**Kick-off: mecanum wheel mobile base for mapping work**

Robotics laboratories ask us for a ready-built base for indoor mapping trials. They want to bolt on their own equipment, drive it through offices and halls, and repair it with hand tools. We will build 50 a year.

The base runs on four driven mecanum wheels. It must:

- carry 40 kg on a deck kept free for the user's equipment
- reach 1.2 m/s forwards with that load, and also move sideways and turn on the spot
- drive for one hour between charges
- keep all four wheels on the floor when one stands 15 mm out of plane with the others
- clear the floor by at least 35 mm everywhere between the wheels and under the overhangs
- measure at most 600 mm wide and 1000 mm long with everything fitted
- weigh at most 55 kg without payload, so that two people can lift it

It carries this kit, which the laboratories already own:

- a LiDAR, 103.3 mm across, 72 mm high, 0.83 kg, with one 1/4-20 thread and two 4 mm pin holes 88.9 mm apart in its foot; it needs a clear level view over at least 270° with the deck empty
- its interface box, 68 x 90 x 24 mm
- a 15.6 inch laptop, 360 x 251 x 17 mm, 2 kg, open during runs
- a battery pack for both, 208 x 120 x 27 mm, 1.2 kg, and a laptop adapter, 90 x 76 x 30 mm

Safety and service:

- A person in front of the robot, or reaching over it, can stop it. From full speed and load it halts within 1 m, also when power fails. No single failed contact may keep the drives live.
- People will lean on whatever sticks out: allow 150 N.
- Drive batteries can be changed without removing the payload.

It works in dry, heated rooms on level hard floors.

**Design reasoning**

**What each wheel has to carry**

The mass budget is 45 kg, and the payload adds 40 kg. I design for 90 kg laden, which is 883 N, or 221 N a wheel. On a bad floor one wheel can briefly take its whole axle's share, 441 N. That is the load for shafts and rollers.

I take rolling resistance as about 40 N, to be tested. That is 10 N a wheel, or 1.0 N·m at a radius of 101.6 mm.

The clearance sets the wheel size. The lowest fasteners hang 64.5 mm below the axles. A 152 mm wheel would leave them 12 mm off the floor; the 203.2 mm wheel leaves 37 mm.

**Finding room for the kit**

Laid flat, laptop, pack and interface box cover about 121 000 mm², some 80 % of a 280 x 536 mm deck. So they go elsewhere. Pack and box lie on a low tray in front, and the adapter sits on the left side. The laptop leans on two rails at the back, sloped at 48°, so that a 224 mm support reaches only 150 mm rearward.

The LiDAR stands on an 8 mm plate with its axis 43 mm ahead of the deck's front edge. The laptop is then about 560 mm behind it and hides some 35° of its view.

**Keeping four wheels on the floor**

With a rigid frame, one wheel 15 mm out of plane leaves another hanging, and a mecanum base then swerves. Springs at each wheel would cure that, but the weight nearly doubles with payload, so the deck would sink and tilt the LiDAR with every off-centre load.

I bolt the front axle to the floor plate and let the rear one rock on a 12 mm pin. It moves 3° each way, which gives 402 x sin 3° = 21 mm between its wheels. Two acetal buffers end the travel before a drive plate reaches the floor plate at 4.1°. With the axle's whole load on one wheel, at the outer end of a roller, a buffer takes 441 x 234 / 94 = 1.1 kN, and the pin 441 N more, or 1.5 kN.

The price is a narrower base. Until a buffer touches, the chassis rests on the front wheels and the pin, and midway between the axles that triangle is only 100 mm wide to each side.

**Two motors that will not fit in line**

A wheel straight on a gearbox would be simplest. But the 42 mm gear motor allows 250 N of side load, and a wheel can bring 441 N. Two motors of 131 mm also need 262 mm end to end, where the outer faces of the drive plates are 210 mm apart.

So each wheel has its own shaft and a belt, and the two motors of an axle lie side by side, one high and one low, with 8 mm between them. Pulleys of 20 and 40 teeth halve the speed:

- Torque: 1.85 N·m x 2 x 0.95 = 3.5 N·m a wheel, against 1.0 needed.
- Push: 4 x 3.5 / 0.1016 = 138 N. Less 40 N of resistance, that accelerates 90 kg at 1.1 m/s².
- Speed: 230 / 2 = 115 rpm, or 1.22 m/s.

The belt pulls the motor shaft with 1.85 / 0.0159 = 116 N at rated torque. At twice that torque it comes to 233 N before pretension, only 17 N under the motor's limit, so the belt tension has to be worked out and, if the two pass 250 N, the current limit lowered.

**Shafts and axle beams**

The wheel's middle overhangs the outer bearing by 105.5 mm, and as a roller passes, its contact wanders up to 33 mm further out. The bearings are 47.5 mm apart. At 441 N the outer one then carries 1.73 kN and the inner one 1.29 kN. The C45 shaft is 30 mm thick at the wheel and 26 mm between the bearings, where bending reaches about 28 MPa.

Both bearings sit in one milled 55 x 55 mm beam of 6061, so their seats line up from one setting. The same beam serves front and rear.

**A round wheel from eight rollers**

Contact must pass from roller to roller without a step. With eight rollers at 45°, the handover lies about 50 mm from a roller's middle, and the tread runs to 53 mm. Twelve shorter rollers would also roll smoothly, but need 48 rollers and 96 bearings a robot instead of 32 and 64.

Each roller is a turned aluminium core with a TPU tread, on two 698 bearings and a 6 mm stainless axle. A wheel's load near one end bends the axle with 441 N x 4.6 mm = 2.0 N·m, or 96 MPa. Toothed side plates hold both ends of every axle and sink the nuts.

**Sheet, bar and one mould**

Fifty robots a year suit processes without dedicated tooling. The chassis is lasered 5052 sheet, 2 to 8 mm thick, bent where it needs flanges and screwed to four sawn 6063 uprights. The small holes in the 8 mm tray are drilled, and so are those in the 5 mm laptop braces, after bending, as they lie close to the bends. A welded box would save screws but close off the drives. Flanges carry clinch nuts, so every cover comes off from outside.

Beams, hubs and shafts are milled or turned. Only the treads, 1600 a year, earn a mould. Their cores have grooves and a primed surface to hold the TPU.

**Stopping, power and wiring**

Two 12 V, 12 Ah lead batteries in series feed the drives. One stop button is in the front panel and one faces up from the deck. Each opens two channels: one drops the main relay, and the other lays every motor across a 1.5 ohm resistor. Either channel alone cuts all four drives. Power holds the brake relays open, so a power failure brakes the robot too.

At full speed the motors then brake with 5.6 A. Scaled from 3 A and 138 N, that is 258 N. The force fades with speed, so the stopping distance is about 90 x 1.2² / 258 = 0.5 m, less with friction.

Driver and power boards stand in the side bays, away from the batteries. Leads pass the bay walls in rubber grommets. The LiDAR's spare cable is tied in a bundle that rests on its pack, and the kit's cables are taped along the deck's edges.

**Building and servicing**

Wheels, shafts with bearings, and gear motors are built on the bench. Axles go on to the floor plate first, then uprights, walls with their boards, panels, front tray and deck. The batteries go in from below, and then wheels, LiDAR and laptop are fitted.

A belt slides off the flangeless wheel pulley once the wheel and its panel are off and the motor carrier is slackened. Keys and spanners also free rollers and motors, but bearings are pressed in place, so spare rollers and shafts must come with theirs fitted. The batteries drop out downward on their tray after four screws, so the payload stays put. The robot must be jacked up on to stands for that.

**Check against the brief**

- 40 kg payload: six M4 points in the bay walls' flanges take it; the loaded deck is to be tested. The LiDAR plate and the stop button use up the front 63 mm of the deck, and taped cables its edges.
- 1.2 m/s forwards: 1.22 m/s by calculation at 24 V, a thin margin; below about 23.5 V the same sum falls short, so a larger motor pulley must be considered, and the speed is to be tested with nearly empty batteries. Sideways travel and turning follow from the roller directions; their resistance is to be tested.
- One hour: to be tested. Steady driving needs about 12 A x 40 / 138 = 3.5 A from 12 Ah, before losses.
- 15 mm out of plane: met, 21 mm between the wheels' middles, and still 17 mm when both wheels stand on the inner ends of their rollers.
- 35 mm clearance: met, 37 mm under the front tray's studs.
- Width and length: met, 521 mm over the wheel screws and about 861 mm.
- 55 kg: the budget is 45 kg, but my sum of the pieces comes nearer 50 kg; to be weighed.
- LiDAR view: met, about 325° with an empty deck. Tall payloads will hide more.
- Kit: all of it has a place. The keyboard is less than 260 mm above the floor, so the user kneels.
- Stop within 1 m: about 0.5 m by calculation, to be tested, as is the response to a failed contact. If the brake channel's contact sticks, the robot coasts 90 x 1.2² / (2 x 40) = 1.6 m: missed, until the controller opens that channel itself. The front button sits under the LiDAR, some 70 mm behind its front, so the deck button is quicker to reach. Reach from in front is to be tried with both; if it is poor, a button must go to the tray's front edge.
- 150 N hand: with the hand in the middle each rail takes 75 N, and I estimate 80 MPa in a laptop stand of 3 mm and 100 MPa in a tray of 5 mm, against 193 MPa at yield. At a corner one rail takes most of the load, and that sets the thickness. At the laptop's corner, 180 mm out, the near rail takes 150 x 254 / 148 = 257 N, so 80 MPa would become 274 MPa; rails and braces of 5 mm bring it down to 274 x (3 / 5)² = 99 MPa. At the tray's right corner, 168 mm out, the near rail takes 150 x 242 / 148 = 245 N, so 100 MPa would become 327 MPa; a tray of 8 mm brings it down to 327 x (5 / 8)² = 128 MPa. The 2 mm rear panel that holds the stand then takes 257 / 75 = 3.4 times the load too, and the 4 mm floor plate that holds the tray 245 / 75 = 3.3 times; the stress in both has still to be worked out. Both corners are to be tested, and the hook-and-loop pads on the far laptop rail against a pull of 257 - 150 = 107 N. At the LiDAR's front edge the hand bends its plate with 150 N x 95 mm = 14 N·m, or 15 MPa against 276 MPa at yield; the deck's edge beneath and the adapter's pads still need their sums. Missed at the open laptop lid, whose friction hinge gives way. A tube bow over the lid must take the hand; its size and the deck it costs have to be worked out.
- Battery change under the payload: missed. The tray drops out with the payload in place, but a fully laden robot of 90 kg needs a jack, and its floor plate lies only 55 mm above the floor. Stands that lock to the plate, and jack points that a toe jack can reach, must replace loose blocks; their places and height have to be worked out.

Two limits remain. The resistors slow the robot but do not hold it, so it creeps on a ramp and may be parked only on level floors. The chassis is also open to dust.

The model that follows still lacks the tube bow, the locking stands and the jack points, and the controller has yet to be made to open the brake channel itself. All of these hold up its release.

design.py (build123d, millimetres) builds the pieces and their assembly, and ends with product, the parts list, where each made piece names the folder of its shop programs. Part 1 of 3:

FILE: design.py
import functools
import math

from build123d import *

# The front is towards -y and the robot's left towards +x.

UP = (Align.CENTER, Align.CENTER, Align.MIN)
DOWN = (Align.CENTER, Align.CENTER, Align.MAX)
SIDES = (1, -1)
PITCH = {3: 0.5, 4: 0.7, 5: 0.8, 6: 1, 8: 1.25}
CLEAR = {3: 3.4, 4: 4.5, 5: 5.5, 6: 6.6, 8: 9}
SINK = {4: 9, 5: 11.2}
CLINCH_HOLE, STANDOFF_HOLE, STUD_HOLE = 5.4, 4.2, 4
SLIP, PILOT_PLAY = 0.03, 0.1  # taken off a shaft that slides into a bore, and off a spigot
PRESS, JOURNAL_PRESS, DOWEL_PRESS = 0.01, 0.005, 0.03  # interference of a bearing in its seat (M7) and on its journal (k5), both against shoulders, and of a dowel
EDGE, LEAD, TIP_CHAMFER = 0.3, 0.5, 1  # chamfers: on small rings, at the mouth of a seat, on a shaft's tip

# Stance
WHEEL_D, WHEEL_W = 203.2, 105
HALF_TRACK, HALF_BASE = 201, 202
AXLE_Z = WHEEL_D / 2

# Rollers
ROLLERS, ROLLER_ORBIT, ROLLER_ANGLE = 8, 80, 45
TREAD_D, TREAD_END_D, TREAD_L = WHEEL_D - 2 * ROLLER_ORBIT, 27.7, 106
CORE_D, CORE_END_D, CORE_L, CORE_BAND, CORE_BORE = 31, 22, 108, 40, 14
CORE_GROOVES, CORE_GROOVE_W = [(26, 26), (22, 42)], 3  # floor diameter and place of the grooves that key the tread
ROLLER_BEARING, CORE_RELIEF = (8, 19, 6), (16, 0.5)  # 698-2RS; the relief keeps a shoulder on the outer ring alone
FLOAT_PLAY, FLOAT_GAP = 0.01, 0.4  # one bearing locates a roller; the other's outer ring slides in its seat (H7), clear of the shoulder
COLLAR_D, COLLAR_T, COLLAR_L, END_PLAY = 11, 1.5, 5, 0.1
SLEEVE_D, SLEEVE_BORE, SLEEVE_L = 12, 7, CORE_L - 2 * ROLLER_BEARING[2]  # between the inner rings; the core's bore keeps its mouth before the axle's tip
AXLE_D, AXLE_L, AXLE_THREAD, AXLE_CHAMFER, AXLE_HOLE = 6, 140, 11, 0.7, 6.1

# Wheel plates and hub
PLATE_D, PLATE_EDGE = 194, 1
TOOTH_Z, VALLEY_Z = 31, 49  # from the wheel's middle plane
VALLEY_W, VALLEY_START = 12, 72
LUG_AT, LUG_T, POCKET_D = CORE_L / 2 + COLLAR_T + END_PLAY, 6, 16  # along a roller's axis
VALLEY_Y = LUG_AT / math.sin(math.radians(ROLLER_ANGLE)) - VALLEY_Z - VALLEY_W / 2
DISH_D, DISH_DEPTH = 120, 1.5
WEB_D, WEB_T = 128, 8
HUB_END = WHEEL_W / 2 - DISH_DEPTH
WEB_Z = HUB_END - WEB_T
HUB_D, HUB_FLANGE, HUB_WAIST, HUB_PILOT = 112, 10, 46, 44
HUB_CIRCLE, HUB_SCREWS = 100, 8  # each screw lies midway between two rollers
DOWEL_D, DOWEL_L, DOWEL_DEPTH = 5, 14, 4.5  # one a side, on the screws' circle, clocks each plate to the hub
SHAFT_D, KEY_W, KEY_H, KEYSEAT, KEYWAY = 30, 8, 7, 4, 3.3  # DIN 6885 A
END_WASHER_D, END_WASHER_T = 42, 4
END_SPIGOT_D, END_SPIGOT_L = SHAFT_D - PILOT_PLAY, 3  # centres the end washer in the hub and stiffens it over the bore

# Axles; places along them count from the robot's middle plane
BEAM_W, BEAM_HALF, BEAM_BORE_END = 55, 100, 34
OUTER_BEARING, INNER_BEARING, INNER_BEARING_X = (30, 47, 9), (20, 42, 12), 42  # 6906-2RS and 6004-2RS
OUTER_BEARING_X = BEAM_HALF - OUTER_BEARING[2]
BEAM_END_SCREWS, BEAM_END_TAP = 41, 13
BEAM_FEET, BEAM_FOOT_TAP, RISER_H = (140, 43), 13, 15
SHELF_SCREWS, SHELF_TAP = 50, 10
SHAFT_START, SHAFT_END, SHAFT_TAP = 38, HALF_TRACK + HUB_END - END_SPIGOT_L - 1, 20
SHOULDER_D, SHOULDER_L, NECK_D, CENTRE_HOLE = 35, 6, 26, 3
SHAFT_CLIP = dict(groove=19, slot=1.3, t=1.2, lug=4, b=2.6, hole=2, wide=4, gap=3.6)  # DIN 471 20 x 1.2
SPACER_D, SPACER_BORE = 35, SHAFT_D + 0.1
DRIVE_PLATE_T, DRIVE_PLATE_BORE = 5, 43
DRIVE_PLATE_OUT, DRIVE_PLATE_IN, DRIVE_PLATE_LOW, DRIVE_PLATE_HIGH = 38, 104, 35, 76  # from the axle; the plate also keeps fingers from the belt
CARRIER_T, CARRIER_LOBE, MOTOR_TRAVEL = 4, 13, 3
CARRIER_SCREWS = [(-30, 0), (23, 16), (23, -16)]  # clear of belt and pulleys, so that a key reaches them
MOTOR_D, GEARBOX_L, MOTOR_L, ENCODER_L = 42, 42, 75, 14
MOTOR_BOSS, MOTOR_CIRCLE, MOTOR_TAP, MOTOR_SHAFT, MOTOR_SHAFT_L = 25, 32, 8, 10, 25
MOTOR_SHOULDER = 12  # the pulley stops on it
MOTOR_KEY, MOTOR_KEY_W, MOTOR_KEYSEAT, MOTOR_KEYWAY = (13, 16), 3, 1.8, 1.4  # DIN 6885 A 3 x 3: middle and length, width, depths
MOTOR_X = BEAM_HALF + DRIVE_PLATE_T
MOTOR_RPM, MOTOR_NM, BELT_EFFICIENCY = 230, 1.85, 0.95
MOTOR_HIGH, MOTOR_LOW = 33, -7  # degrees above the way from the axle to the robot's middle
BELT_PITCH, BELT_W, BELT_TEETH, BELT_CENTRES = 5, 9, 60, 73.26  # HTD 5M 300
BELT_BACK, BELT_LAND, BELT_TOOTH = 1.17, 0.57, [(0.6, 1.9), (1.2, 1.3), (1.5, 0)]
WHEEL_TEETH, MOTOR_TEETH = 40, 20
PULLEY_X, PULLEY_HUB_L, PULLEY_FLANGE, PULLEY_FACE = 108, 8, 1.5, 11
PULLEY_L = PULLEY_HUB_L + 2 * PULLEY_FLANGE + PULLEY_FACE
BELT_X = PULLEY_X + PULLEY_HUB_L + PULLEY_FLANGE + PULLEY_FACE / 2
INNER_SPACER_L = PULLEY_X - BEAM_HALF
OUTER_SPACER_L = HALF_TRACK - HUB_END - PULLEY_X - PULLEY_L
PULLEY_KEY, WHEEL_KEY = (PULLEY_X + PULLEY_L / 2, 20), (HALF_TRACK, 50)  # middle and length

# Rocker of the rear axle
ROCK, PIN_D, BUSH_D, BUSH_L, BUSH_FLANGE, BUSH_T = 3, 12, 14, 15, 20, 1
MEMBER_T, MEMBER_L, MEMBER_END_H, MEMBER_BOSS = 10, 180, 20, 16
MEMBER_GAP = BEAM_W / 2 + BUSH_T + END_PLAY  # set in the play of the members' screws
MEMBER_SCREWS, MEMBER_TAP = (-78, -26, 26, 78), 13
PIN_HEAD_D, PIN_HEAD_T, PIN_TIP, PIN_PLAY = 18, 3, 4, 0.8  # the play outlasts the thickness of two rolled plates
PIN_GRIP, PIN_LAND = 2 * (MEMBER_GAP + MEMBER_T) + PIN_PLAY, PIN_D + 0.05  # the land under its head is pressed into the rear member
PIN_CLIP = dict(groove=11.5, slot=1.1, t=1, lug=3.3, b=1.8, hole=1.7, wide=3.4, gap=3.3)  # DIN 471 12 x 1
BUFFER_X, BUFFER_D, BUFFER_RECESS, BUFFER_FLOOR = 85, 24, 11.5, 5.5  # a hard stop, so that belts and drive plates stay off the floor plate
BUFFER_H = 10.5  # to the tip of its shallow cone, on which the rocked beam lies along a line

# Chassis
PLATE_T, SHEET_T, RAIL_T, STAND_T = 4, 2, 3, 5
BEND_R = {SHEET_T: 2, RAIL_T: 4, STAND_T: 8}
HEIGHT = 133  # between floor plate and deck; sheets that slide in between are bent up to 0.3 under this, never over
FLOOR_TOP = AXLE_Z - BEAM_W / 2 - RISER_H
FLOOR_Z, DECK_Z = FLOOR_TOP - PLATE_T, FLOOR_TOP + HEIGHT
DECK_TOP = DECK_Z + PLATE_T
DECK_X, DECK_Y, WAIST_X, DECK_WAIST_Y, DECK_CORNER = 140, 268, 162, 100, 3
FLOOR_WAIST_Y = 80  # clears the rocking wheels
CELL, UPRIGHT_X, UPRIGHT_Y, UPRIGHT_PORT, UPRIGHT_TAP = 20, 116, 256, 4.2, 15  # screw ports
GROOVE = [(2.5, 0), (2.5, 1.8), (5.5, 1.8), (5.5, 3), (2.5, 6.5)]  # half width and depth of a 5 mm T-slot
UPRIGHT_VOID = (5, 10)
WALL_X, WALL_FLANGE, WALL_Y, WALL_EAR_Y, WALL_EAR_H = 79, 27, 94, 168, 18
WALL_SCREW_X, WALL_TOP_SCREWS, WALL_FOOT_SCREWS = 96, (-153, -37, 37, 153), (-80, 80)
GROMMET_HOLE, GROMMET_BORE, GROMMET_Z, GROMMET_YS, BUNDLE_R = 20, 15, 172, (-50, 0, 50), 4.6
COVER_X, COVER_Y, COVER_DEPTH, COVER_RELIEF = 160, 50, 21, 2
COVER_SCREW_X, COVER_SCREW_Y = 148, 37
PANEL_X, PANEL_START, PANEL_TAB, PANEL_TAB_L = UPRIGHT_X + CELL, 70, 30, 26
PANEL_SCREW, PANEL_NUT_ZS = (117, 80), (85, 165)  # behind the wheels
PANEL_SLOT = (58, 44)  # lets the shaft rise and fall
END_TOP_FLANGE, END_FOOT_FLANGE = 38, 24
END_SCREW_X, END_SCREW_YS = 36, (254, 238)
FRONT_PANEL_W, REAR_PANEL_W = 116, 188
WINDOW, WINDOW_Z = (88, 44), 158
VENT, VENT_X, VENT_ZS = (14, 4), 52, (136, 159)
STOP_AT, STOP_HOLE = (-22, 118), 16.2
DECK_STOP_AT, DECK_STOP_RECESS = (-83, -220), 26  # a second stop button faces up, clear for a palm; the deck is thinned to its panel size from below
SWITCH_AT, SWITCH_CUT = (18, 96), (19.4, 13)  # the switch's cut-out for a 2 mm panel
SOCKET_AT, SOCKET_CUT = (19, 116), (26, 9)
REAR_GROMMET, USB_CLIP_X = (36, 168), -6
CLIP_D, CLIP_W, CLIP_T, CLIP_SCREW, CLIP_END, CLIP_GAP = 4, 10, 1.2, 10, 15, 0.2  # P-clip
NETWORK_CLIP_AT = (-UPRIGHT_X, 125)  # holds the Ethernet lead on the right front upright, away from the wheel
HANGER_YS, HANGER_L, HANGER_X, HANGER_DROP, HANGER_TOP, HANGER_LIP = (185, 205), 36, 20, 26, 28, 13  # under the deck
PAYLOAD_YS = (-78, 0, 78)  # payloads are screwed through the deck into M4 clinch nuts in the bay walls' flanges
SPARE_HOLES = [(0, y) for y in (-147, -72, 0, 72, 147)] + [(sx * 110, sy * 215) for sx in SIDES for sy in SIDES]  # M4, for light fittings

# Drive batteries and boards
BATTERY, BATTERY_TABS = (151, 98, 95), (-62, 25)
PAD_T, STRAP_X, STRAP_W, STRAP_T = 2, 35, 25, 1.5
STRAP_SLOT = (STRAP_W + 3, 4)
HATCH, BATTERY_TRAY, BATTERY_TRAY_YS = (155, 204), (216, 220), (-40, 40)  # the batteries come out downward on their tray, by four screws
BATTERY_Z, BATTERY_TRAY_Z = FLOOR_Z + PAD_T, FLOOR_Z - RAIL_T
FUSE, FUSE_CAP, FUSE_Y, FUSE_OUTLET = (16, 26, 12), (18, 24, 13), -38, 6  # in-line holder in the link between the batteries; it rides on a strap
BOARD_T, BOARD_HOLE, BOARD_MARGIN, BOARD_CORNER, STANDOFF_L = 1.6, 3.2, 4, 3, 10
BAY_BOARD, BAY_BOARD_Y, BAY_BOARD_Z = (88, 88), 48, 114
CONTROLLER, CONTROLLER_Y, SHELF_RIM = (84, 92), -214, 2
SHELF_Z = AXLE_Z + BEAM_W / 2
POWER_PLUGS = dict(battery=(-30, 29), left=(36.5, 31), right=(36.5, 20), charge=(-35, 0), switch=(-28, -37), deck_stop=(-14, -37), front_stop=(2, -37), link=(22, -37),
                   left_brake=(37, -12), right_brake=(37, -23))
DRIVER_PLUGS = dict(supply=(0, 16), a=(-31, 37.5), b=(17, 37.5), signals=(0, -38.5), brake=(0, 38))
CONTROLLER_PLUGS = dict(usb=(30.5, -20), left=(36, 16), right=(-36, 16), link=(18, -40), fl=(-8, -40), rl=(22, 40), fr=(-36, -18), rr=(-22, 40))

# LiDAR, front tray and laptop
LIDAR_Y, LIDAR_D, LIDAR_BASE, LIDAR_WINDOW, LIDAR_CAP = -311, 103.3, 19, 38, 14.7
LIDAR_PINS, LIDAR_PIN_D, LIDAR_PIN_DEPTH, LIDAR_THREAD, LIDAR_TAP = 88.9, 4, 5.5, 6.35, 7.1  # the puck's foot: two pins and a 1/4-20 UNC thread
MOUNT_T, MOUNT_D, MOUNT_W, MOUNT_REAR = 8, 100, 92, -228
LIDAR_Z = DECK_TOP + MOUNT_T
RAIL_X, RAIL_W = 74, 22
TRAY_RAIL_START, TRAY_RAIL_END, TRAY_RAIL_LIP = -230, -424, 15
TRAY_RAIL_SCREWS, TRAY_STUD_YS = (-258, -238), (-305, -396)
TRAY_HALF, TRAY_RIGHT, TRAY_FRONT, TRAY_STEP, TRAY_T = 100, -168, -404, -311, 8  # it runs on under the floor plate, which carries it
TRAY_Z, HEAD_HOLE = FLOOR_Z - TRAY_T, 10
HOOK_PAD = (20, 50, 2)  # hook-and-loop
PACK, PACK_AT, PACK_GRIP = (208, 120, 27), (6, -349), 68
INTERFACE, INTERFACE_AT = (68, 90, 24), (-134, -356)
NETWORK_PLUG, LIDAR_LEAD_X = (14, 24, 11), -132  # an RJ45 plug with its boot, and the LiDAR's lead, on the box's rear face inboard of the wheel
PACK_Z = FLOOR_Z + HOOK_PAD[2]
TIE_AT, TIE_TURN, TIE = (-46, -368), 12, (22, 30, 17)
ADAPTER, ADAPTER_AT = (90, 76, 30), (10, 130)
STAND_FOOT, STAND_APEX, STAND_SLOPE, STAND_L, STAND_HOOK = 118, 217, 48, 224, 20
HOOK_PLAY = 1.2  # keeps the laptop's edge out of the hook's bend
STAND_SCREW_ZS, STAND_PADS, KEY_SLOT = (130, 178), (85, 185), (10, 5)
BRACE_AT, BRACE_TAB, BRACE_STUD, BRACE_FOOT, BRACE_SCREW_Z = 168, 24, 182, 24, 106  # the first three count down the slope
LAPTOP, LID_T, LID_L, LID_OPEN = (360, 251, 17), 7, 243, 132
HINGE_Y, HINGE_X, HINGE_W = 8, 160, 24
LAPTOP_PORTS = (135, 165)
HINGE_Z = LAPTOP[2] + 0.5 + LID_T / 2
TAPE_W, TAPE_T, CABLE_D = 48, 0.3, 5
TAPE_L, LONG_TAPE_L = 50, 70
TAPES, LONG_TAPE = [(136, -90, -35), (125, 91, 40), (-116, 236, 0), (-138, 0, 0)], (114, -226, 0)  # x, y and turn


def polar(radius, degrees):
    return radius * math.cos(math.radians(degrees)), radius * math.sin(math.radians(degrees))


def corners(width, length):
    return [(i * width / 2, j * length / 2) for i in SIDES for j in SIDES]


def board_holes(size):
    return corners(size[0] - 2 * BOARD_MARGIN, size[1] - 2 * BOARD_MARGIN)


def frame(origin, z, x=None):
    """A place whose z axis, and x axis if it matters, point the given ways."""
    return Location(Plane(origin, x_dir=x, z_dir=z))


def turned(outline):
    """The half section of a piece turned about z, from (diameter, z) corners."""
    with BuildSketch(Plane.XZ) as half:
        Polygon(*[(d / 2, z) for d, z in outline], align=None)
    return half.sketch


def folded(line, t, plane):
    """The section of a bent sheet, from the corners of its middle line."""
    with BuildSketch(plane) as section:
        with BuildLine():
            FilletPolyline(*line, radius=BEND_R[t] + t / 2)
        trace(line_width=t)
    return section.sketch


def holes(plane, places, d):
    with BuildSketch(plane) as circles:
        with Locations(*places):
            Circle(d / 2)
    return circles.sketch


# ---------------------------------------------------------------- wheels

def roller_frame(hand, k):
    """Roller k of a wheel, with z along the roller."""
    return Rot(0, 0, k * 360 / ROLLERS) * Pos(ROLLER_ORBIT, 0, 0) * Rot(-hand * ROLLER_ANGLE, 0, 0)


HUB_BOLTS, DOWEL_AT = [polar(HUB_CIRCLE / 2, (k + 0.5) * 360 / HUB_SCREWS) for k in range(HUB_SCREWS)], (HUB_CIRCLE / 2, 0)


def wheel_plate(hand):
    face, flare = WHEEL_W / 2, VALLEY_Z - TOOTH_Z
    with BuildPart() as valley:  # one flank carries a roller's end, the other clears its barrel
        with BuildSketch(Plane.XY.offset(VALLEY_Z)):
            with Locations(((VALLEY_START + PLATE_D) / 2, hand * VALLEY_Y)):
                SlotCenterToCenter(PLATE_D - VALLEY_START, VALLEY_W)
        extrude(amount=-flare, taper=-ROLLER_ANGLE)
    with BuildPart() as plate:
        revolve(turned([(HUB_PILOT + 2 * LEAD, WEB_Z), (WEB_D, WEB_Z), (WEB_D, TOOTH_Z), (PLATE_D, TOOTH_Z), (PLATE_D, face - PLATE_EDGE), (PLATE_D - 2 * PLATE_EDGE, face),
                        (DISH_D, face), (DISH_D, HUB_END), (HUB_PILOT, HUB_END), (HUB_PILOT, WEB_Z + LEAD)]), Axis.Z)
        with PolarLocations(0, ROLLERS):
            add(valley.part, mode=Mode.SUBTRACT)
        with Locations(*[roller_frame(hand, k) * Pos(0, 0, LUG_AT + LUG_T) for k in range(ROLLERS)]):
            Cylinder(POCKET_D / 2, 2 * POCKET_D, align=UP, mode=Mode.SUBTRACT)  # nut pockets
            Cylinder(AXLE_HOLE / 2, 2 * LUG_T, align=DOWN, mode=Mode.SUBTRACT)
            Cone(AXLE_HOLE / 2, AXLE_HOLE / 2 + LEAD, LEAD, align=DOWN, mode=Mode.SUBTRACT)
        with Locations(*HUB_BOLTS):
            Cylinder(CLEAR[5] / 2, face, align=UP, mode=Mode.SUBTRACT)
        with Locations(Location((*DOWEL_AT, WEB_Z), (180, 0, 0))):
            CounterSinkHole((DOWEL_D + SLIP) / 2, DOWEL_D / 2 + LEAD, DOWEL_DEPTH, counter_sink_angle=90)
    return plate.part


def make_wheel_plate_a():
    return wheel_plate(1)


def make_wheel_plate_b():
    return wheel_plate(-1)


def make_hub():
    pilot = HUB_PILOT - PILOT_PLAY
    half = [(HUB_WAIST, WEB_Z - HUB_FLANGE), (HUB_D, WEB_Z - HUB_FLANGE), (HUB_D, WEB_Z - LEAD), (HUB_D - 2 * LEAD, WEB_Z), (pilot, WEB_Z), (pilot, HUB_END - LEAD),
            (pilot - 2 * LEAD, HUB_END), (SHAFT_D + 2 * LEAD, HUB_END), (SHAFT_D, HUB_END - LEAD)]
    with BuildPart() as hub:
        revolve(turned(half + [(d, -z) for d, z in half[::-1]]), Axis.Z)
        Box(SHAFT_D / 2 + KEYWAY, KEY_W, WHEEL_W, align=(Align.MIN, Align.CENTER, Align.CENTER), mode=Mode.SUBTRACT)
        with Locations(*HUB_BOLTS):
            Cylinder(5 / 2, WHEEL_W, mode=Mode.SUBTRACT)  # M5
        with Locations(Pos(*DOWEL_AT, WEB_Z), Location((*DOWEL_AT, -WEB_Z), (180, 0, 0))):
            CounterSinkHole((DOWEL_D - DOWEL_PRESS) / 2, DOWEL_D / 2 + LEAD, HUB_FLANGE, counter_sink_angle=90)
    return hub.part


CORE_CROWN = [(CORE_D, CORE_BAND / 2), (CORE_END_D, TREAD_L / 2)]


def crown_d(z):
    (band, start), (end, finish) = CORE_CROWN
    return band + (end - band) * (z - start) / (finish - start)


def groove_corners(floor, z):
    return [(crown_d(z), z), (floor, z), (floor, z + CORE_GROOVE_W), (crown_d(z + CORE_GROOVE_W), z + CORE_GROOVE_W)]


KEYED_CROWN = [CORE_CROWN[0], *[corner for groove in CORE_GROOVES for corner in groove_corners(*groove)], CORE_CROWN[1]]
FIXED_SEAT, FLOATING_SEAT = (ROLLER_BEARING[1] - PRESS, ROLLER_BEARING[2]), (ROLLER_BEARING[1] + FLOAT_PLAY, ROLLER_BEARING[2] + FLOAT_GAP)


def core_seat(seat, deep):
    """From the mouth of a bearing's seat to the core's bore, as diameter and depth."""
    relief, step = CORE_RELIEF
    return [(seat + 2 * EDGE, 0), (seat, EDGE), (seat, deep), (relief, deep), (relief, deep + step), (CORE_BORE, deep + step)]


def make_roller_core():
    end = CORE_L / 2
    fixed, floating = ([*KEYED_CROWN, (CORE_END_D, end), *[(d, end - depth) for d, depth in core_seat(*seat)]] for seat in (FIXED_SEAT, FLOATING_SEAT))
    with BuildPart() as core:
        revolve(turned(fixed + [(d, -z) for d, z in floating[::-1]]), Axis.Z)
    return core.part


def make_roller_tread():
    crown = [(d / 2, z) for d, z in KEYED_CROWN]
    top, bottom = (TREAD_END_D / 2, TREAD_L / 2), (TREAD_END_D / 2, -TREAD_L / 2)
    with BuildPart() as tread:
        with BuildSketch(Plane.XZ):
            with BuildLine():
                ThreePointArc(top, (TREAD_D / 2, 0), bottom)  # keeps the wheel's outline round
                Polyline(bottom, *[(r, -z) for r, z in crown[::-1]], *crown, top)
            make_face()
        revolve(axis=Axis.Z)
    return tread.part


def make_roller_collar():
    journal = ROLLER_BEARING[0] + JOURNAL_PRESS
    with BuildPart() as collar:
        revolve(turned([(AXLE_HOLE, COLLAR_T - EDGE), (AXLE_HOLE + 2 * EDGE, COLLAR_T), (COLLAR_D - 2 * LEAD, COLLAR_T), (COLLAR_D, COLLAR_T - LEAD), (COLLAR_D, 0), (journal, 0),
                        (journal, EDGE - COLLAR_L), (journal - 2 * EDGE, -COLLAR_L), (AXLE_HOLE + 2 * EDGE, -COLLAR_L), (AXLE_HOLE, EDGE - COLLAR_L)]), Axis.Z)
    return collar.part


def make_roller_axle():
    with BuildPart() as axle:
        Cylinder(AXLE_D / 2, AXLE_L)  # M6 at both ends
        chamfer(axle.edges().filter_by(GeomType.CIRCLE), AXLE_CHAMFER)
    return axle.part


def ring(outside, bore, length, edge=EDGE):
    with BuildPart() as part:
        Cylinder(outside / 2, length, align=UP)
        Hole(bore / 2)
        chamfer(part.edges().filter_by(GeomType.CIRCLE), edge)
    return part.part


def make_roller_sleeve():
    return ring(SLEEVE_D, SLEEVE_BORE, SLEEVE_L, LEAD)


def make_end_washer():
    bore = CLEAR[8]
    with BuildPart() as washer:
        revolve(turned([(bore, EDGE - END_SPIGOT_L), (bore + 2 * EDGE, -END_SPIGOT_L), (END_SPIGOT_D - 2 * LEAD, -END_SPIGOT_L), (END_SPIGOT_D, LEAD - END_SPIGOT_L), (END_SPIGOT_D, 0),
                        (END_WASHER_D - 2 * EDGE, 0), (END_WASHER_D, EDGE), (END_WASHER_D, END_WASHER_T - EDGE), (END_WASHER_D - 2 * EDGE, END_WASHER_T),
                        (bore + 2 * EDGE, END_WASHER_T), (bore, END_WASHER_T - EDGE)]), Axis.Z)
    return washer.part


def make_inner_spacer():
    return ring(SPACER_D, SPACER_BORE, INNER_SPACER_L)


def make_outer_spacer():
    return ring(SPACER_D, SPACER_BORE, OUTER_SPACER_L)


# ---------------------------------------------------------------- axles

def make_wheel_shaft():
    journal, outer_journal, seat = INNER_BEARING[0] + JOURNAL_PRESS, OUTER_BEARING[0] + JOURNAL_PRESS, SHAFT_D - SLIP
    groove, neck, shoulder = INNER_BEARING_X - SHAFT_CLIP["slot"], INNER_BEARING_X + INNER_BEARING[2], OUTER_BEARING_X - SHOULDER_L
    with BuildPart() as shaft:
        revolve(turned([(0, SHAFT_START + CENTRE_HOLE), (2 * CENTRE_HOLE * math.tan(math.radians(30)), SHAFT_START), (journal - 2 * LEAD, SHAFT_START), (journal, SHAFT_START + LEAD), (journal, groove), (SHAFT_CLIP["groove"], groove),
                        (SHAFT_CLIP["groove"], INNER_BEARING_X), (journal, INNER_BEARING_X), (journal, neck), (NECK_D, neck), (NECK_D, shoulder), (SHOULDER_D, shoulder),
                        (SHOULDER_D, OUTER_BEARING_X), (outer_journal, OUTER_BEARING_X), (outer_journal, BEAM_HALF), (seat, BEAM_HALF),
                        (seat, SHAFT_END - TIP_CHAMFER), (seat - 2 * TIP_CHAMFER, SHAFT_END), (0, SHAFT_END)]), Axis.Z)
        with Locations((0, 0, SHAFT_END)):
            Cylinder(8 / 2, SHAFT_TAP, align=DOWN, mode=Mode.SUBTRACT)  # M8
            Cylinder(6.8 / 2, SHAFT_TAP + 5, align=DOWN, mode=Mode.SUBTRACT)
        with BuildSketch(Plane.YZ.offset(SHAFT_D / 2 - KEYSEAT)):
            for middle, length in (PULLEY_KEY, WHEEL_KEY):
                with Locations((0, middle)):
                    SlotOverall(length, KEY_W, rotation=90)
        extrude(amount=KEYSEAT, mode=Mode.SUBTRACT)
    return shaft.part


def tapped(places, m, depth):
    """Blind tapped holes that run down -z of each place, drilled three pitches deeper."""
    with BuildPart() as cutter:
        with Locations(*places):
            Cylinder(m / 2, depth, align=DOWN)
            Cylinder((m - PITCH[m]) / 2, depth + 3 * PITCH[m], align=DOWN)
    return cutter.part


def make_axle_beam():
    with BuildPart() as beam:
        Box(2 * BEAM_HALF, BEAM_W, BEAM_W)
        for side in SIDES:
            with Locations(frame((side * BEAM_HALF, 0, 0), (side, 0, 0))):
                Cylinder(INNER_BEARING[1] / 2, BEAM_HALF - BEAM_BORE_END, align=DOWN, mode=Mode.SUBTRACT)
                Cylinder(OUTER_BEARING[1] / 2, OUTER_BEARING[2], align=DOWN, mode=Mode.SUBTRACT)
        mouths = beam.edges().filter_by(GeomType.CIRCLE).group_by(Axis.X)
        chamfer(mouths[0] + mouths[-1], LEAD)
        Cylinder(BUSH_D / 2, BEAM_W, rotation=(90, 0, 0), mode=Mode.SUBTRACT)
        chamfer([e for e in beam.edges().filter_by(GeomType.CIRCLE) if abs(e.radius - BUSH_D / 2) < 0.01], LEAD)
        add(tapped([frame((s * BEAM_HALF, y, z), (s, 0, 0)) for s in SIDES for y, z in corners(BEAM_END_SCREWS, BEAM_END_SCREWS)], 5, BEAM_END_TAP), mode=Mode.SUBTRACT)
        add(tapped([frame((x, y, -BEAM_W / 2), (0, 0, -1)) for x, y in corners(*BEAM_FEET)], 6, BEAM_FOOT_TAP), mode=Mode.SUBTRACT)
        add(tapped([Pos(s * SHELF_SCREWS / 2, 0, BEAM_W / 2) for s in SIDES], 4, SHELF_TAP), mode=Mode.SUBTRACT)
    return beam.part


MOTOR_SCREWS = [polar(MOTOR_CIRCLE / 2, a) for a in (45, 135, 225, 315)]
MOTOR_SEATS = [Rot(0, 0, a) * Pos(BELT_CENTRES, 0) for a in (MOTOR_HIGH, MOTOR_LOW)]


def make_drive_plate():
    with BuildPart() as plate:
        with BuildSketch():
            with Locations((-DRIVE_PLATE_OUT, -DRIVE_PLATE_LOW)):
                RectangleRounded(DRIVE_PLATE_OUT + DRIVE_PLATE_IN, DRIVE_PLATE_LOW + DRIVE_PLATE_HIGH, 6, align=Align.MIN)
            Circle(DRIVE_PLATE_BORE / 2, mode=Mode.SUBTRACT)
            with Locations(*corners(BEAM_END_SCREWS, BEAM_END_SCREWS)):
                Circle(CLEAR[5] / 2, mode=Mode.SUBTRACT)
            with Locations(*MOTOR_SEATS):  # a motor goes in and out through one of these, from the wheel's side
                SlotCenterToCenter(MOTOR_TRAVEL, MOTOR_D + 1, mode=Mode.SUBTRACT)
                with Locations(*CARRIER_SCREWS):
                    Circle(4 / 2, mode=Mode.SUBTRACT)  # M4
        extrude(amount=DRIVE_PLATE_T)
    return plate.part


def make_motor_carrier():
    with BuildPart() as carrier:
        with BuildSketch() as outline:
            (nose, _), (back, half), _ = CARRIER_SCREWS
            lobe, reach = CARRIER_LOBE / 2, (CARRIER_LOBE + MOTOR_TRAVEL) / 2
            side = [(nose - reach, lobe), (-half, half + lobe), (back + reach, half + lobe)]
            Polygon(*side[::-1], *[(u, -v) for u, v in side], align=None)
            fillet(outline.vertices(), 5)
            Circle(MOTOR_BOSS / 2 + PILOT_PLAY, mode=Mode.SUBTRACT)
            with Locations(*MOTOR_SCREWS):
                Circle(CLEAR[4] / 2, mode=Mode.SUBTRACT)
            with Locations(*CARRIER_SCREWS):  # it slides on these to tension the belt
                SlotCenterToCenter(MOTOR_TRAVEL, CLEAR[4], mode=Mode.SUBTRACT)
        extrude(amount=CARRIER_T)
    return carrier.part


def make_cross_member():
    pivot, end = AXLE_Z - FLOOR_TOP, MEMBER_L / 2
    with BuildPart() as member:
        with BuildSketch() as outline:
            Polygon((-end, 0), (end, 0), (end, MEMBER_END_H), (MEMBER_BOSS, pivot + MEMBER_BOSS), (-MEMBER_BOSS, pivot + MEMBER_BOSS), (-end, MEMBER_END_H), align=None)
            fillet(outline.vertices().filter_by(lambda v: v.Y > 1), 5)
        extrude(amount=MEMBER_T)
        with Locations((0, pivot)):
            Hole(PIN_D / 2)
        chamfer([e for e in member.edges().filter_by(GeomType.CIRCLE) if abs(e.radius - PIN_D / 2) < 0.01], LEAD)
        add(tapped([frame((x, 0, MEMBER_T / 2), (0, -1, 0)) for x in MEMBER_SCREWS], 5, MEMBER_TAP), mode=Mode.SUBTRACT)
    return member.part


def make_rocker_pin():
    d, groove, end = PIN_D - SLIP, -PIN_GRIP - PIN_CLIP["slot"], -PIN_GRIP - PIN_TIP
    with BuildPart() as pin:
        revolve(turned([(0, PIN_HEAD_T), (PIN_HEAD_D, PIN_HEAD_T), (PIN_HEAD_D, 0), (PIN_LAND, 0), (PIN_LAND, 2 * LEAD - MEMBER_T), (d, LEAD - MEMBER_T), (d, -PIN_GRIP),
                        (PIN_CLIP["groove"], -PIN_GRIP), (PIN_CLIP["groove"], groove), (d, groove), (d, end + TIP_CHAMFER), (d - 2 * TIP_CHAMFER, end), (0, end)]), Axis.Z)
    return pin.part


BUFFER_TOP = [(d, BUFFER_H - d / 2 * math.tan(math.radians(ROCK))) for d in (BUFFER_RECESS, BUFFER_D)]


def make_rocker_buffer():
    with BuildPart() as buffer:
        revolve(turned([(CLEAR[6], 0), (CLEAR[6], BUFFER_FLOOR), (BUFFER_RECESS, BUFFER_FLOOR), *BUFFER_TOP, (BUFFER_D, 0)]), Axis.Z)
    return buffer.part


# ---------------------------------------------------------------- chassis

UPRIGHT_SCREWS = [(sx * (UPRIGHT_X + k * CELL / 2), sy * UPRIGHT_Y) for sx in SIDES for sy in SIDES for k in SIDES]
COVER_SCREWS = corners(2 * COVER_SCREW_X, 2 * COVER_SCREW_Y)
PANEL_SCREWS = corners(2 * PANEL_SCREW[0], 2 * PANEL_SCREW[1])
HANGER_SCREWS = [(0, s * y) for s in SIDES for y in HANGER_YS]
MOUNT_SCREWS = [(s * END_SCREW_X, -y) for s in SIDES for y in END_SCREW_YS]
DECK_SCREWS = [(s * WALL_SCREW_X, y) for s in SIDES for y in WALL_TOP_SCREWS] + COVER_SCREWS + HANGER_SCREWS + [(x, -y) for x, y in MOUNT_SCREWS]
FLOOR_SCREWS = [(s * WALL_SCREW_X, y) for s in SIDES for y in WALL_FOOT_SCREWS] + COVER_SCREWS + PANEL_SCREWS + corners(2 * END_SCREW_X, 2 * END_SCREW_YS[0])
PAYLOAD_NUTS, BATTERY_TRAY_SCREWS = ([(s * WALL_SCREW_X, y) for s in SIDES for y in ys] for ys in (PAYLOAD_YS, BATTERY_TRAY_YS))
RAIL_SCREWS = [(s * RAIL_X, y) for s in SIDES for y in TRAY_RAIL_SCREWS]
RISERS = [(x, y - HALF_BASE) for x, y in corners(*BEAM_FEET)]
MEMBER_FEET = [(x, HALF_BASE + s * (MEMBER_GAP + MEMBER_T / 2)) for s in SIDES for x in MEMBER_SCREWS]
BUFFERS = [(s * BUFFER_X, HALF_BASE) for s in SIDES]
STRAP_SLOTS = corners(2 * STRAP_X, 2 * BATTERY[1] + STRAP_T)
TRAY_STUDS = [(s * RAIL_X, y) for s in SIDES for y in TRAY_STUD_YS]


def plan(waist_y):
    """The outline that deck and floor plate share."""
    quarter = [(WAIST_X, waist_y), (DECK_X, waist_y + WAIST_X - DECK_X), (DECK_X, DECK_Y)]
    half = quarter + [(-x, y) for x, y in quarter[::-1]]
    with BuildSketch() as outline:
        Polygon(*half, *[(-x, -y) for x, y in half], align=None)
        fillet(outline.vertices(), DECK_CORNER)
    return outline.sketch


def make_deck():
    with BuildPart() as deck:
        extrude(plan(DECK_WAIST_Y), PLATE_T)
        with Locations(*DECK_SCREWS, *MOUNT_SCREWS, *PAYLOAD_NUTS):
            Hole(CLEAR[4] / 2)
        with Locations(Location((*DECK_STOP_AT, 0), (180, 0, 0))):
            CounterBoreHole(STOP_HOLE / 2, DECK_STOP_RECESS / 2, PLATE_T - SHEET_T)
        with Locations(*SPARE_HOLES):
            Hole(4 / 2)
        for m, places in ((5, UPRIGHT_SCREWS), (4, PANEL_SCREWS)):
            with Locations(*[(x, y, PLATE_T) for x, y in places]):
                CounterSinkHole(CLEAR[m] / 2, SINK[m] / 2, counter_sink_angle=90)
    return deck.part


def make_floor_plate():
    with BuildPart() as floor:
        with BuildSketch():
            add(plan(FLOOR_WAIST_Y))
            for d, places in ((CLEAR[4], FLOOR_SCREWS + RAIL_SCREWS + BATTERY_TRAY_SCREWS), (CLEAR[5], UPRIGHT_SCREWS + MEMBER_FEET), (CLEAR[6], RISERS + BUFFERS)):
                with Locations(*places):
                    Circle(d / 2, mode=Mode.SUBTRACT)
            RectangleRounded(*HATCH, 5, mode=Mode.SUBTRACT)
        extrude(amount=PLATE_T)
    return floor.part


def make_battery_tray():
    with BuildPart() as tray:
        with BuildSketch():
            RectangleRounded(*BATTERY_TRAY, 6)
            for d, places in ((CLEAR[4], BATTERY_TRAY_SCREWS), (HEAD_HOLE, [(s * WALL_SCREW_X, y) for s in SIDES for y in WALL_FOOT_SCREWS])):
                with Locations(*places):
                    Circle(d / 2, mode=Mode.SUBTRACT)
            with Locations(*STRAP_SLOTS):
                RectangleRounded(*STRAP_SLOT, 1, mode=Mode.SUBTRACT)
        extrude(amount=RAIL_T)
    return tray.part


def upright_section():
    slot = [(w, -d) for w, d in GROOVE] + [(-w, -d) for w, d in GROOVE[::-1]]
    with BuildSketch() as section:
        RectangleRounded(2 * CELL, CELL, 1.5)
        with Locations(*[Pos(k * CELL / 2, 0) * Rot(0, 0, a) * Pos(0, CELL / 2) for k in SIDES for a in (0, 180, -90 * k)]):
            Polygon(*slot[::-1], align=None, mode=Mode.SUBTRACT)
        Rectangle(*UPRIGHT_VOID, mode=Mode.SUBTRACT)
        with GridLocations(CELL, 0, 2, 1):
            Circle(UPRIGHT_PORT / 2, mode=Mode.SUBTRACT)
    return section.sketch


def make_upright():
    with BuildPart() as upright:
        extrude(upright_section(), HEIGHT, dir=(0, 0, 1))
        with Locations(*[(k * CELL / 2, 0, z) for k in SIDES for z in (0, HEIGHT - UPRIGHT_TAP)]):
            Cylinder(5 / 2, UPRIGHT_TAP, align=UP, mode=Mode.SUBTRACT)  # M5
    return upright.part


def channel(web, foot, top):
    """The middle line of a sheet that stands between floor plate and deck, from its foot flange's edge to its top flange's."""
    low, high = FLOOR_TOP + SHEET_T / 2, DECK_Z - SHEET_T / 2
    return [(foot, low), (web, low), (web, high), (top, high)]


FOOT_PLANE, TOP_PLANE = Plane.XY.offset(FLOOR_TOP), Plane.XY.offset(DECK_Z - SHEET_T)
WALL_LINE = channel(WALL_X + SHEET_T / 2, WALL_X + WALL_FLANGE, WALL_X + WALL_FLANGE)
WALL_STANDOFFS = [(s * BAY_BOARD_Y + u, BAY_BOARD_Z + v) for s in SIDES for u, v in board_holes(BAY_BOARD)]


def make_bay_wall():
    web = Plane.YZ.offset(WALL_X)
    with BuildPart() as wall:
        extrude(folded(WALL_LINE, SHEET_T, Plane.XZ), WALL_EAR_Y, both=True)
        with BuildSketch(web):  # only the top runs on over the motors
            with Locations(*[(s * (WALL_Y + WALL_EAR_Y / 2), DECK_Z - WALL_EAR_H) for s in SIDES]):
                RectangleRounded(WALL_EAR_Y, DECK_Z, 5, align=(Align.CENTER, Align.MAX))
        extrude(amount=WALL_FLANGE, mode=Mode.SUBTRACT)
        extrude(holes(web, WALL_STANDOFFS, STANDOFF_HOLE), SHEET_T, mode=Mode.SUBTRACT)
        extrude(holes(web, [(y, GROMMET_Z) for y in GROMMET_YS], GROMMET_HOLE), SHEET_T, mode=Mode.SUBTRACT)
        for plane, ys in ((FOOT_PLANE, WALL_FOOT_SCREWS + BATTERY_TRAY_YS), (TOP_PLANE, WALL_TOP_SCREWS + PAYLOAD_YS)):
            extrude(holes(plane, [(WALL_SCREW_X, y) for y in ys], CLINCH_HOLE), SHEET_T, mode=Mode.SUBTRACT)
    return wall.part


COVER_LINE = channel(COVER_X - SHEET_T / 2, COVER_X - COVER_DEPTH, COVER_X - COVER_DEPTH)
COVER_RETURNS = [(COVER_X - COVER_DEPTH, SHEET_T / 2 - COVER_Y), (COVER_X - SHEET_T / 2, SHEET_T / 2 - COVER_Y), (COVER_X - SHEET_T / 2, COVER_Y - SHEET_T / 2), (COVER_X - COVER_DEPTH, COVER_Y - SHEET_T / 2)]
COVER_NOTCH = BEND_R[SHEET_T] + SHEET_T + COVER_RELIEF


def make_side_cover():
    with BuildPart() as cover:
        extrude(folded(COVER_LINE, SHEET_T, Plane.XZ), COVER_Y - COVER_NOTCH, both=True)
        extrude(folded(COVER_RETURNS, SHEET_T, Plane.XY.offset(FLOOR_TOP + HEIGHT / 2)), HEIGHT / 2 - COVER_NOTCH, both=True)
        for plane in (FOOT_PLANE, TOP_PLANE):
            extrude(holes(plane, [(COVER_SCREW_X, s * COVER_SCREW_Y) for s in SIDES], CLINCH_HOLE), SHEET_T, mode=Mode.SUBTRACT)
    return cover.part


PANEL_LINE = channel(PANEL_X + SHEET_T / 2, PANEL_X + SHEET_T - PANEL_TAB, PANEL_X + SHEET_T - PANEL_TAB)
PANEL_END, PANEL_EDGE = UPRIGHT_Y + CELL / 2, BEND_R[SHEET_T] + SHEET_T + 1


def make_wheel_panel_b():
    web = Plane.YZ.offset(PANEL_X)
    with BuildPart() as panel:
        extrude(folded(PANEL_LINE, SHEET_T, Plane.XZ.offset(-PANEL_START)), PANEL_TAB_L, dir=(0, 1, 0))
        with BuildSketch(web):
            with Locations(((PANEL_START + PANEL_END) / 2, FLOOR_TOP + HEIGHT / 2)):
                Rectangle(PANEL_END - PANEL_START, HEIGHT - 2 * PANEL_EDGE)
            with Locations((HALF_BASE, AXLE_Z)):
                SlotOverall(*PANEL_SLOT, rotation=90, mode=Mode.SUBTRACT)
            with Locations(*[(UPRIGHT_Y, z) for z in PANEL_NUT_ZS]):
                Circle(CLEAR[4] / 2, mode=Mode.SUBTRACT)
        extrude(amount=SHEET_T)
        for plane in (FOOT_PLANE, TOP_PLANE):
            extrude(holes(plane, [PANEL_SCREW], CLINCH_HOLE), SHEET_T, mode=Mode.SUBTRACT)
    return panel.part


def make_wheel_panel_a():
    with BuildPart() as panel:
        add(mirror(make_wheel_panel_b(), Plane.XZ, mode=Mode.PRIVATE))
    return panel.part


def end_line(end):
    return channel(end * (DECK_Y - SHEET_T / 2), end * (DECK_Y - END_FOOT_FLANGE), end * (DECK_Y - END_TOP_FLANGE))


def end_panel(end, width, openings):
    with BuildPart() as panel:
        extrude(folded(end_line(end), SHEET_T, Plane.YZ), width / 2, both=True)
        extrude(Plane.XZ.offset(-end * (DECK_Y - SHEET_T / 2)) * openings, SHEET_T, both=True, mode=Mode.SUBTRACT)
        for plane, ys in ((FOOT_PLANE, END_SCREW_YS[:1]), (TOP_PLANE, END_SCREW_YS)):
            extrude(holes(plane, [(s * END_SCREW_X, end * y) for s in SIDES for y in ys], CLINCH_HOLE), SHEET_T, mode=Mode.SUBTRACT)
    return panel.part


def front_openings():
    with BuildSketch() as openings:
        with Locations((0, WINDOW_Z)):
            RectangleRounded(*WINDOW, 3)
        with Locations(*[(s * VENT_X, z) for s in SIDES for z in VENT_ZS]):
            SlotOverall(*VENT, rotation=90)
        with Locations(STOP_AT):
            Circle(STOP_HOLE / 2)
        with Locations(SWITCH_AT):
            Rectangle(*SWITCH_CUT)
        with Locations(SOCKET_AT):
            Rectangle(*SOCKET_CUT)
    return openings.sketch


STAND_SCREWS = [(s * RAIL_X, z) for s in SIDES for z in (*STAND_SCREW_ZS, BRACE_SCREW_Z)]
REAR_SCREWS = STAND_SCREWS + [(USB_CLIP_X, REAR_GROMMET[1] - CLIP_SCREW)]


def rear_openings():
    with BuildSketch() as openings:
        with Locations(*REAR_SCREWS):
            Circle(CLINCH_HOLE / 2)
        with Locations(REAR_GROMMET):
            Circle(GROMMET_HOLE / 2)
    return openings.sketch


def make_front_panel():
    return end_panel(-1, FRONT_PANEL_W, front_openings())


def make_rear_panel():
    return end_panel(1, REAR_PANEL_W, rear_openings())


HANGER_LINE = [(HANGER_X - HANGER_TOP, -SHEET_T / 2), (HANGER_X - SHEET_T / 2, -SHEET_T / 2), (HANGER_X - SHEET_T / 2, SHEET_T / 2 - HANGER_DROP), (HANGER_X - HANGER_LIP, SHEET_T / 2 - HANGER_DROP)]
HANGER_PITCH = HANGER_YS[1] - HANGER_YS[0]


def make_cable_hanger():
    with BuildPart() as hanger:
        extrude(folded(HANGER_LINE, SHEET_T, Plane.XZ), HANGER_L / 2, both=True)
        extrude(holes(Plane.XY, [(0, s * HANGER_PITCH / 2) for s in SIDES], CLINCH_HOLE), -SHEET_T, mode=Mode.SUBTRACT)
    return hanger.part


SHELF_HOLES = [(s * SHELF_SCREWS / 2, -HALF_BASE - CONTROLLER_Y) for s in SIDES]


def make_controller_shelf():
    with BuildPart() as shelf:
        with BuildSketch():
            front = SHEET_T - DECK_Y - CONTROLLER_Y  # this edge backs the front panel when the stop button is struck
            with Locations((0, front)):
                RectangleRounded(CONTROLLER[0] + 2 * SHELF_RIM, CONTROLLER[1] / 2 + SHELF_RIM - front, 4, align=(Align.CENTER, Align.MIN))
            for d, places in ((STANDOFF_HOLE, board_holes(CONTROLLER)), (CLEAR[4], SHELF_HOLES)):
                with Locations(*places):
                    Circle(d / 2, mode=Mode.SUBTRACT)
        extrude(amount=SHEET_T)
    return shelf.part


def make_battery_pad():
    with BuildPart() as pad:
        with BuildSketch():
            RectangleRounded(BATTERY[0], 2 * BATTERY[1] - 4, 5)
        extrude(amount=PAD_T)
    return pad.part


def board(size):
    with BuildPart() as laminate:
        with BuildSketch():
            RectangleRounded(*size, BOARD_CORNER)
            with Locations(*board_holes(size)):
                Circle(BOARD_HOLE / 2, mode=Mode.SUBTRACT)
        extrude(amount=BOARD_T)
    return laminate.part


def make_controller_board():
    return board(CONTROLLER)


def make_driver_board():
    return board(BAY_BOARD)


def make_power_board():
    return board(BAY_BOARD)


# ---------------------------------------------------------------- carriers of the outfit

def make_lidar_plate():
    rear = MOUNT_REAR - LIDAR_Y
    with BuildPart() as plate:
        with BuildSketch() as outline:
            Circle(MOUNT_D / 2)
            Rectangle(MOUNT_W, rear, align=(Align.CENTER, Align.MIN))
            fillet(outline.vertices().filter_by(lambda v: v.Y > 1), 8)
        extrude(amount=MOUNT_T)
        Hole(CLEAR[6] / 2)
        with GridLocations(LIDAR_PINS, 0, 2, 1):
            Hole((LIDAR_PIN_D - DOWEL_PRESS) / 2)
        with Locations(*[(x, y - LIDAR_Y) for x, y in MOUNT_SCREWS]):
            Hole(CLEAR[4] / 2)
    return plate.part

def strip(line, t):
    """A bent strip whose ends have rounded corners."""
    with BuildPart() as part:
        extrude(folded(line, t, Plane.YZ), RAIL_W / 2, both=True)
        fillet([e for e in part.edges() if any(math.dist((e.center().Y, e.center().Z), end) < 0.1 for end in (line[0], line[-1]))], 3)
    return part.part


TRAY_RAIL_LINE = [(TRAY_RAIL_START, -RAIL_T / 2), (TRAY_RAIL_END + RAIL_T / 2, -RAIL_T / 2), (TRAY_RAIL_END + RAIL_T / 2, TRAY_RAIL_LIP)]


def make_tray_rail():
    with BuildPart() as rail:
        add(strip(TRAY_RAIL_LINE, RAIL_T))
        for d, ys in ((CLINCH_HOLE, TRAY_RAIL_SCREWS), (CLEAR[4], TRAY_STUD_YS)):
            extrude(holes(Plane.XY, [(0, y) for y in ys], d), -RAIL_T, mode=Mode.SUBTRACT)
    return rail.part


def make_tray():
    with BuildPart() as tray:
        with BuildSketch() as outline:  # cut back beside the right front wheel
            Polygon((TRAY_RIGHT, TRAY_FRONT), (TRAY_HALF, TRAY_FRONT), (TRAY_HALF, TRAY_RAIL_START), (-TRAY_HALF, TRAY_RAIL_START), (-TRAY_HALF, TRAY_STEP), (TRAY_RIGHT, TRAY_STEP), align=None)
            fillet(outline.vertices(), 4)
            for d, places in ((STUD_HOLE, TRAY_STUDS), (CLEAR[4], RAIL_SCREWS), (HEAD_HOLE, [(s * END_SCREW_X, -END_SCREW_YS[0]) for s in SIDES])):
                with Locations(*places):
                    Circle(d / 2, mode=Mode.SUBTRACT)
        extrude(amount=TRAY_T)
    return tray.part


def down_the_stand(along, above=0):
    """A point in y and z, counted from the apex of a laptop rail's middle line."""
    (dy, dz), (ny, nz) = polar(along, -STAND_SLOPE), polar(above, 90 - STAND_SLOPE)
    return DECK_Y + STAND_T / 2 + dy + ny, STAND_APEX + dz + nz


def on_the_stand(x, along, above):
    """A place on the slope, with y down it."""
    return Location((x, *down_the_stand(along, above)), (-STAND_SLOPE, 0, 0))


STAND_LINE = [(DECK_Y + STAND_T / 2, STAND_FOOT), down_the_stand(0), down_the_stand(STAND_L), down_the_stand(STAND_L, STAND_HOOK)]


def make_laptop_rail():
    with BuildPart() as rail:
        add(strip(STAND_LINE, STAND_T))
        extrude(holes(Plane.XZ.offset(-DECK_Y), [(0, z) for z in STAND_SCREW_ZS], CLEAR[4]), -STAND_T, mode=Mode.SUBTRACT)
        with Locations(on_the_stand(0, BRACE_STUD, 0)):
            Cylinder(STUD_HOLE / 2, STAND_T, mode=Mode.SUBTRACT)
        with BuildSketch(Plane(on_the_stand(0, 0, 0))):  # a straight key reaches the screws through these
            with Locations(*[(0, (STAND_APEX - z) / math.sin(math.radians(STAND_SLOPE))) for z in (*STAND_SCREW_ZS, BRACE_SCREW_Z)]):
                SlotOverall(*KEY_SLOT, rotation=90)
        extrude(amount=STAND_T / 2, both=True, mode=Mode.SUBTRACT)
    return rail.part


BRACE_Z = down_the_stand(BRACE_AT, -STAND_T)[1]
BRACE_LINE = [(DECK_Y + STAND_T / 2, BRACE_Z + BRACE_FOOT), (DECK_Y + STAND_T / 2, BRACE_Z), down_the_stand(BRACE_AT, -STAND_T), down_the_stand(BRACE_AT + BRACE_TAB, -STAND_T)]


def make_laptop_brace():
    with BuildPart() as brace:  # closes the rail's triangle, so that a hand may lean on the laptop
        add(strip(BRACE_LINE, STAND_T))
        extrude(holes(Plane.XZ.offset(-DECK_Y), [(0, BRACE_SCREW_Z)], CLEAR[4]), -STAND_T, mode=Mode.SUBTRACT)
        with Locations(on_the_stand(0, BRACE_STUD, -STAND_T)):
            Cylinder(CLEAR[4] / 2, STAND_T, mode=Mode.SUBTRACT)
    return brace.part


# ---------------------------------------------------------------- bought: fasteners and machine elements

BUTTON_HEADS = {3: (5.7, 1.65, 2), 4: (7.6, 2.2, 2.5), 5: (9.5, 2.75, 3), 6: (10.5, 3.3, 4), LIDAR_THREAD: (11.1, 3.35, 4), 8: (14, 4.4, 5)}  # diameter, height, key
WASHERS = {4: (9, 4.3, 0.8), 6: (12, 6.4, 1.6)}  # outside, bore, thickness


def hexagon(z, across):
    with BuildSketch(Plane.XY.offset(z)) as outline:
        RegularPolygon(across / 2, 6, major_radius=False)
    return outline.sketch


@functools.cache
def make_button_screw(m, length):
    d, h, key = BUTTON_HEADS[m]
    with BuildPart() as screw:
        with BuildSketch(Plane.XZ):
            with BuildLine():
                Polyline((0.65 * key, h), (0, h), (0, -length), (m / 2, -length), (m / 2, 0), (d / 2, 0), (d / 2, 0.15 * h))
                RadiusArc((d / 2, 0.15 * h), (0.65 * key, h), -0.6 * d)
            make_face()
        revolve(axis=Axis.Z)
        extrude(hexagon(h, key), -0.6 * h, mode=Mode.SUBTRACT)
    return screw.part


@functools.cache
def make_cap_screw(m, length):
    d, key = {4: (7, 3), 5: (8.5, 4)}[m]
    with BuildPart() as screw:
        revolve(turned([(0, -length), (m, -length), (m, 0), (d, 0), (d, m - 0.4), (d - 0.8, m), (0, m)]), Axis.Z)
        extrude(hexagon(m, key), -0.55 * m, mode=Mode.SUBTRACT)
    return screw.part


def make_countersunk_screw(m, length):
    with BuildPart() as screw:
        revolve(turned([(0, -length), (m, -length), (m, -0.62 * m), (2.24 * m, 0), (0, 0)]), Axis.Z)
        extrude(hexagon(0, BUTTON_HEADS[m][2]), -0.4 * m, mode=Mode.SUBTRACT)
    return screw.part


def make_lock_nut(m):
    across, body, height = {4: (7, 3.2, 5), 6: (10, 5.2, 7)}[m]
    with BuildPart() as nut:
        extrude(hexagon(0, across), body)
        revolve(turned([(0, body), (0.94 * across, body), (0.94 * across, height - 0.7), (0.8 * across, height), (0, height)]), Axis.Z)
        Hole(m / 2)
    return nut.part


def make_clinch_nut():
    with BuildPart() as nut:
        revolve(turned([(4, -0.9), (CLINCH_HOLE, -0.9), (CLINCH_HOLE, 0), (7.9, 0), (7.9, 2), (4, 2)]), Axis.Z)
    return nut.part


@functools.cache
def tube(outside, bore, length):
    with BuildPart() as part:
        Cylinder(outside / 2, length, align=UP)
        if bore:
            Hole(bore / 2)
    return part.part


def make_slot_nut():
    half = [(2.4, 0.8), (2.4, 0), (4, 0), (4, -2.4), (2.7, -3.7)]
    with BuildPart() as nut:
        with BuildSketch(Plane.YZ.offset(-4)):
            Polygon(*[(-u, v) for u, v in half], *half[::-1], align=None)
        extrude(amount=11.5)
        with Locations((5.9, 0, -3.5)):
            Sphere(1)  # the sprung ball
        Hole(4 / 2)
    return nut.part


def make_key(width, height, length):
    with BuildPart() as key:
        with BuildSketch():
            SlotOverall(length, width)
        extrude(amount=height)
        chamfer(key.faces().sort_by(Axis.Z)[0].edges() + key.faces().sort_by(Axis.Z)[-1].edges(), 0.3 if width > 5 else 0.2)
    return key.part


def make_circlip(groove, slot, t, lug, b, hole, wide, gap):
    inner, across = groove / 2, (gap + wide) / 2
    with BuildPart() as clip:
        with BuildSketch():
            with Locations((0, 0.2 * b)):
                Circle(inner + 0.8 * b)
            with Locations(*[(s * across, -0.6 * inner) for s in SIDES]):
                Rectangle(wide, inner + lug, align=(Align.CENTER, Align.MAX))
            Circle(inner + lug, mode=Mode.INTERSECT)
            Circle(inner, mode=Mode.SUBTRACT)
            Rectangle(gap, inner + 2 * lug, align=(Align.CENTER, Align.MAX), mode=Mode.SUBTRACT)
            with Locations(*[(s * across, -math.sqrt((inner + lug - hole) ** 2 - across**2)) for s in SIDES]):
                Circle(hole / 2, mode=Mode.SUBTRACT)
        extrude(amount=t)
    return clip.part


def make_bush():
    end = BUSH_T - BUSH_L
    with BuildPart() as bush:
        revolve(turned([(PIN_D, end), (BUSH_D - 0.9, end), (BUSH_D, end + 0.8), (BUSH_D, 0), (BUSH_FLANGE, 0), (BUSH_FLANGE, BUSH_T), (PIN_D + 0.6, BUSH_T), (PIN_D, BUSH_T - 0.3)]), Axis.Z)
    return bush.part


def make_dowel(d, length):
    with BuildPart() as dowel:
        Cylinder(d / 2, length, align=UP)
        chamfer(dowel.edges().filter_by(GeomType.CIRCLE), LEAD)
    return dowel.part


def make_p_clip(d):
    loop, bend, leg = (d + CLIP_T) / 2, 1 + CLIP_T / 2, 1.5 * CLIP_T + CLIP_GAP  # to the middle of the band
    fall = math.degrees(math.asin((loop + CLIP_T / 2 - leg - bend) / (loop + bend)))
    knee = polar(loop + bend, fall)[0]
    with BuildPart() as clip:
        with BuildSketch(Plane.XZ):
            with BuildLine():
                Line((CLIP_END, CLIP_T / 2), (0, CLIP_T / 2))
                CenterArc((0, loop + CLIP_T / 2), loop, -90, -270 - fall)
                CenterArc((knee, leg + bend), bend, 180 - fall, 90 + fall)
                Line((knee, leg), (CLIP_END, leg))
            trace(line_width=CLIP_T)
        extrude(amount=CLIP_W / 2, both=True)
        fillet(clip.edges().filter_by(Axis.Z).group_by(Axis.X)[-1], 4)
        with Locations((CLIP_SCREW, 0)):
            Hole(4.4 / 2)
    return clip.part


def make_hook_pad():
    with BuildPart() as pad:
        Box(*HOOK_PAD, align=UP)
    return pad.part


def make_grommet():
    with BuildPart() as grommet:
        with Locations((0, 0, 0), (0, 0, -SHEET_T - 2)):
            Cylinder(GROMMET_HOLE / 2 + 2.5, 2, align=UP)
        fillet(grommet.edges().filter_by(GeomType.CIRCLE), 0.8)
        Cylinder(GROMMET_HOLE / 2, SHEET_T, align=DOWN)
        Hole(GROMMET_BORE / 2)
        fillet([e for e in grommet.edges().filter_by(GeomType.CIRCLE) if abs(e.radius - GROMMET_BORE / 2) < 0.01], 0.4)
    return grommet.part


# ---------------------------------------------------------------- bought: drives

def make_gearbox():
    with BuildPart() as box:
        Cylinder(MOTOR_D / 2, GEARBOX_L, align=DOWN)
        chamfer(box.edges().filter_by(GeomType.CIRCLE), 0.4)
        Cylinder(MOTOR_BOSS / 2, 2.5, align=UP)
        with Locations(*MOTOR_SCREWS):
            Cylinder(4 / 2, MOTOR_TAP, align=DOWN, mode=Mode.SUBTRACT)
        Cylinder(MOTOR_SHOULDER / 2 + 0.05, 2 * MOTOR_TAP, mode=Mode.SUBTRACT)
    return box.part
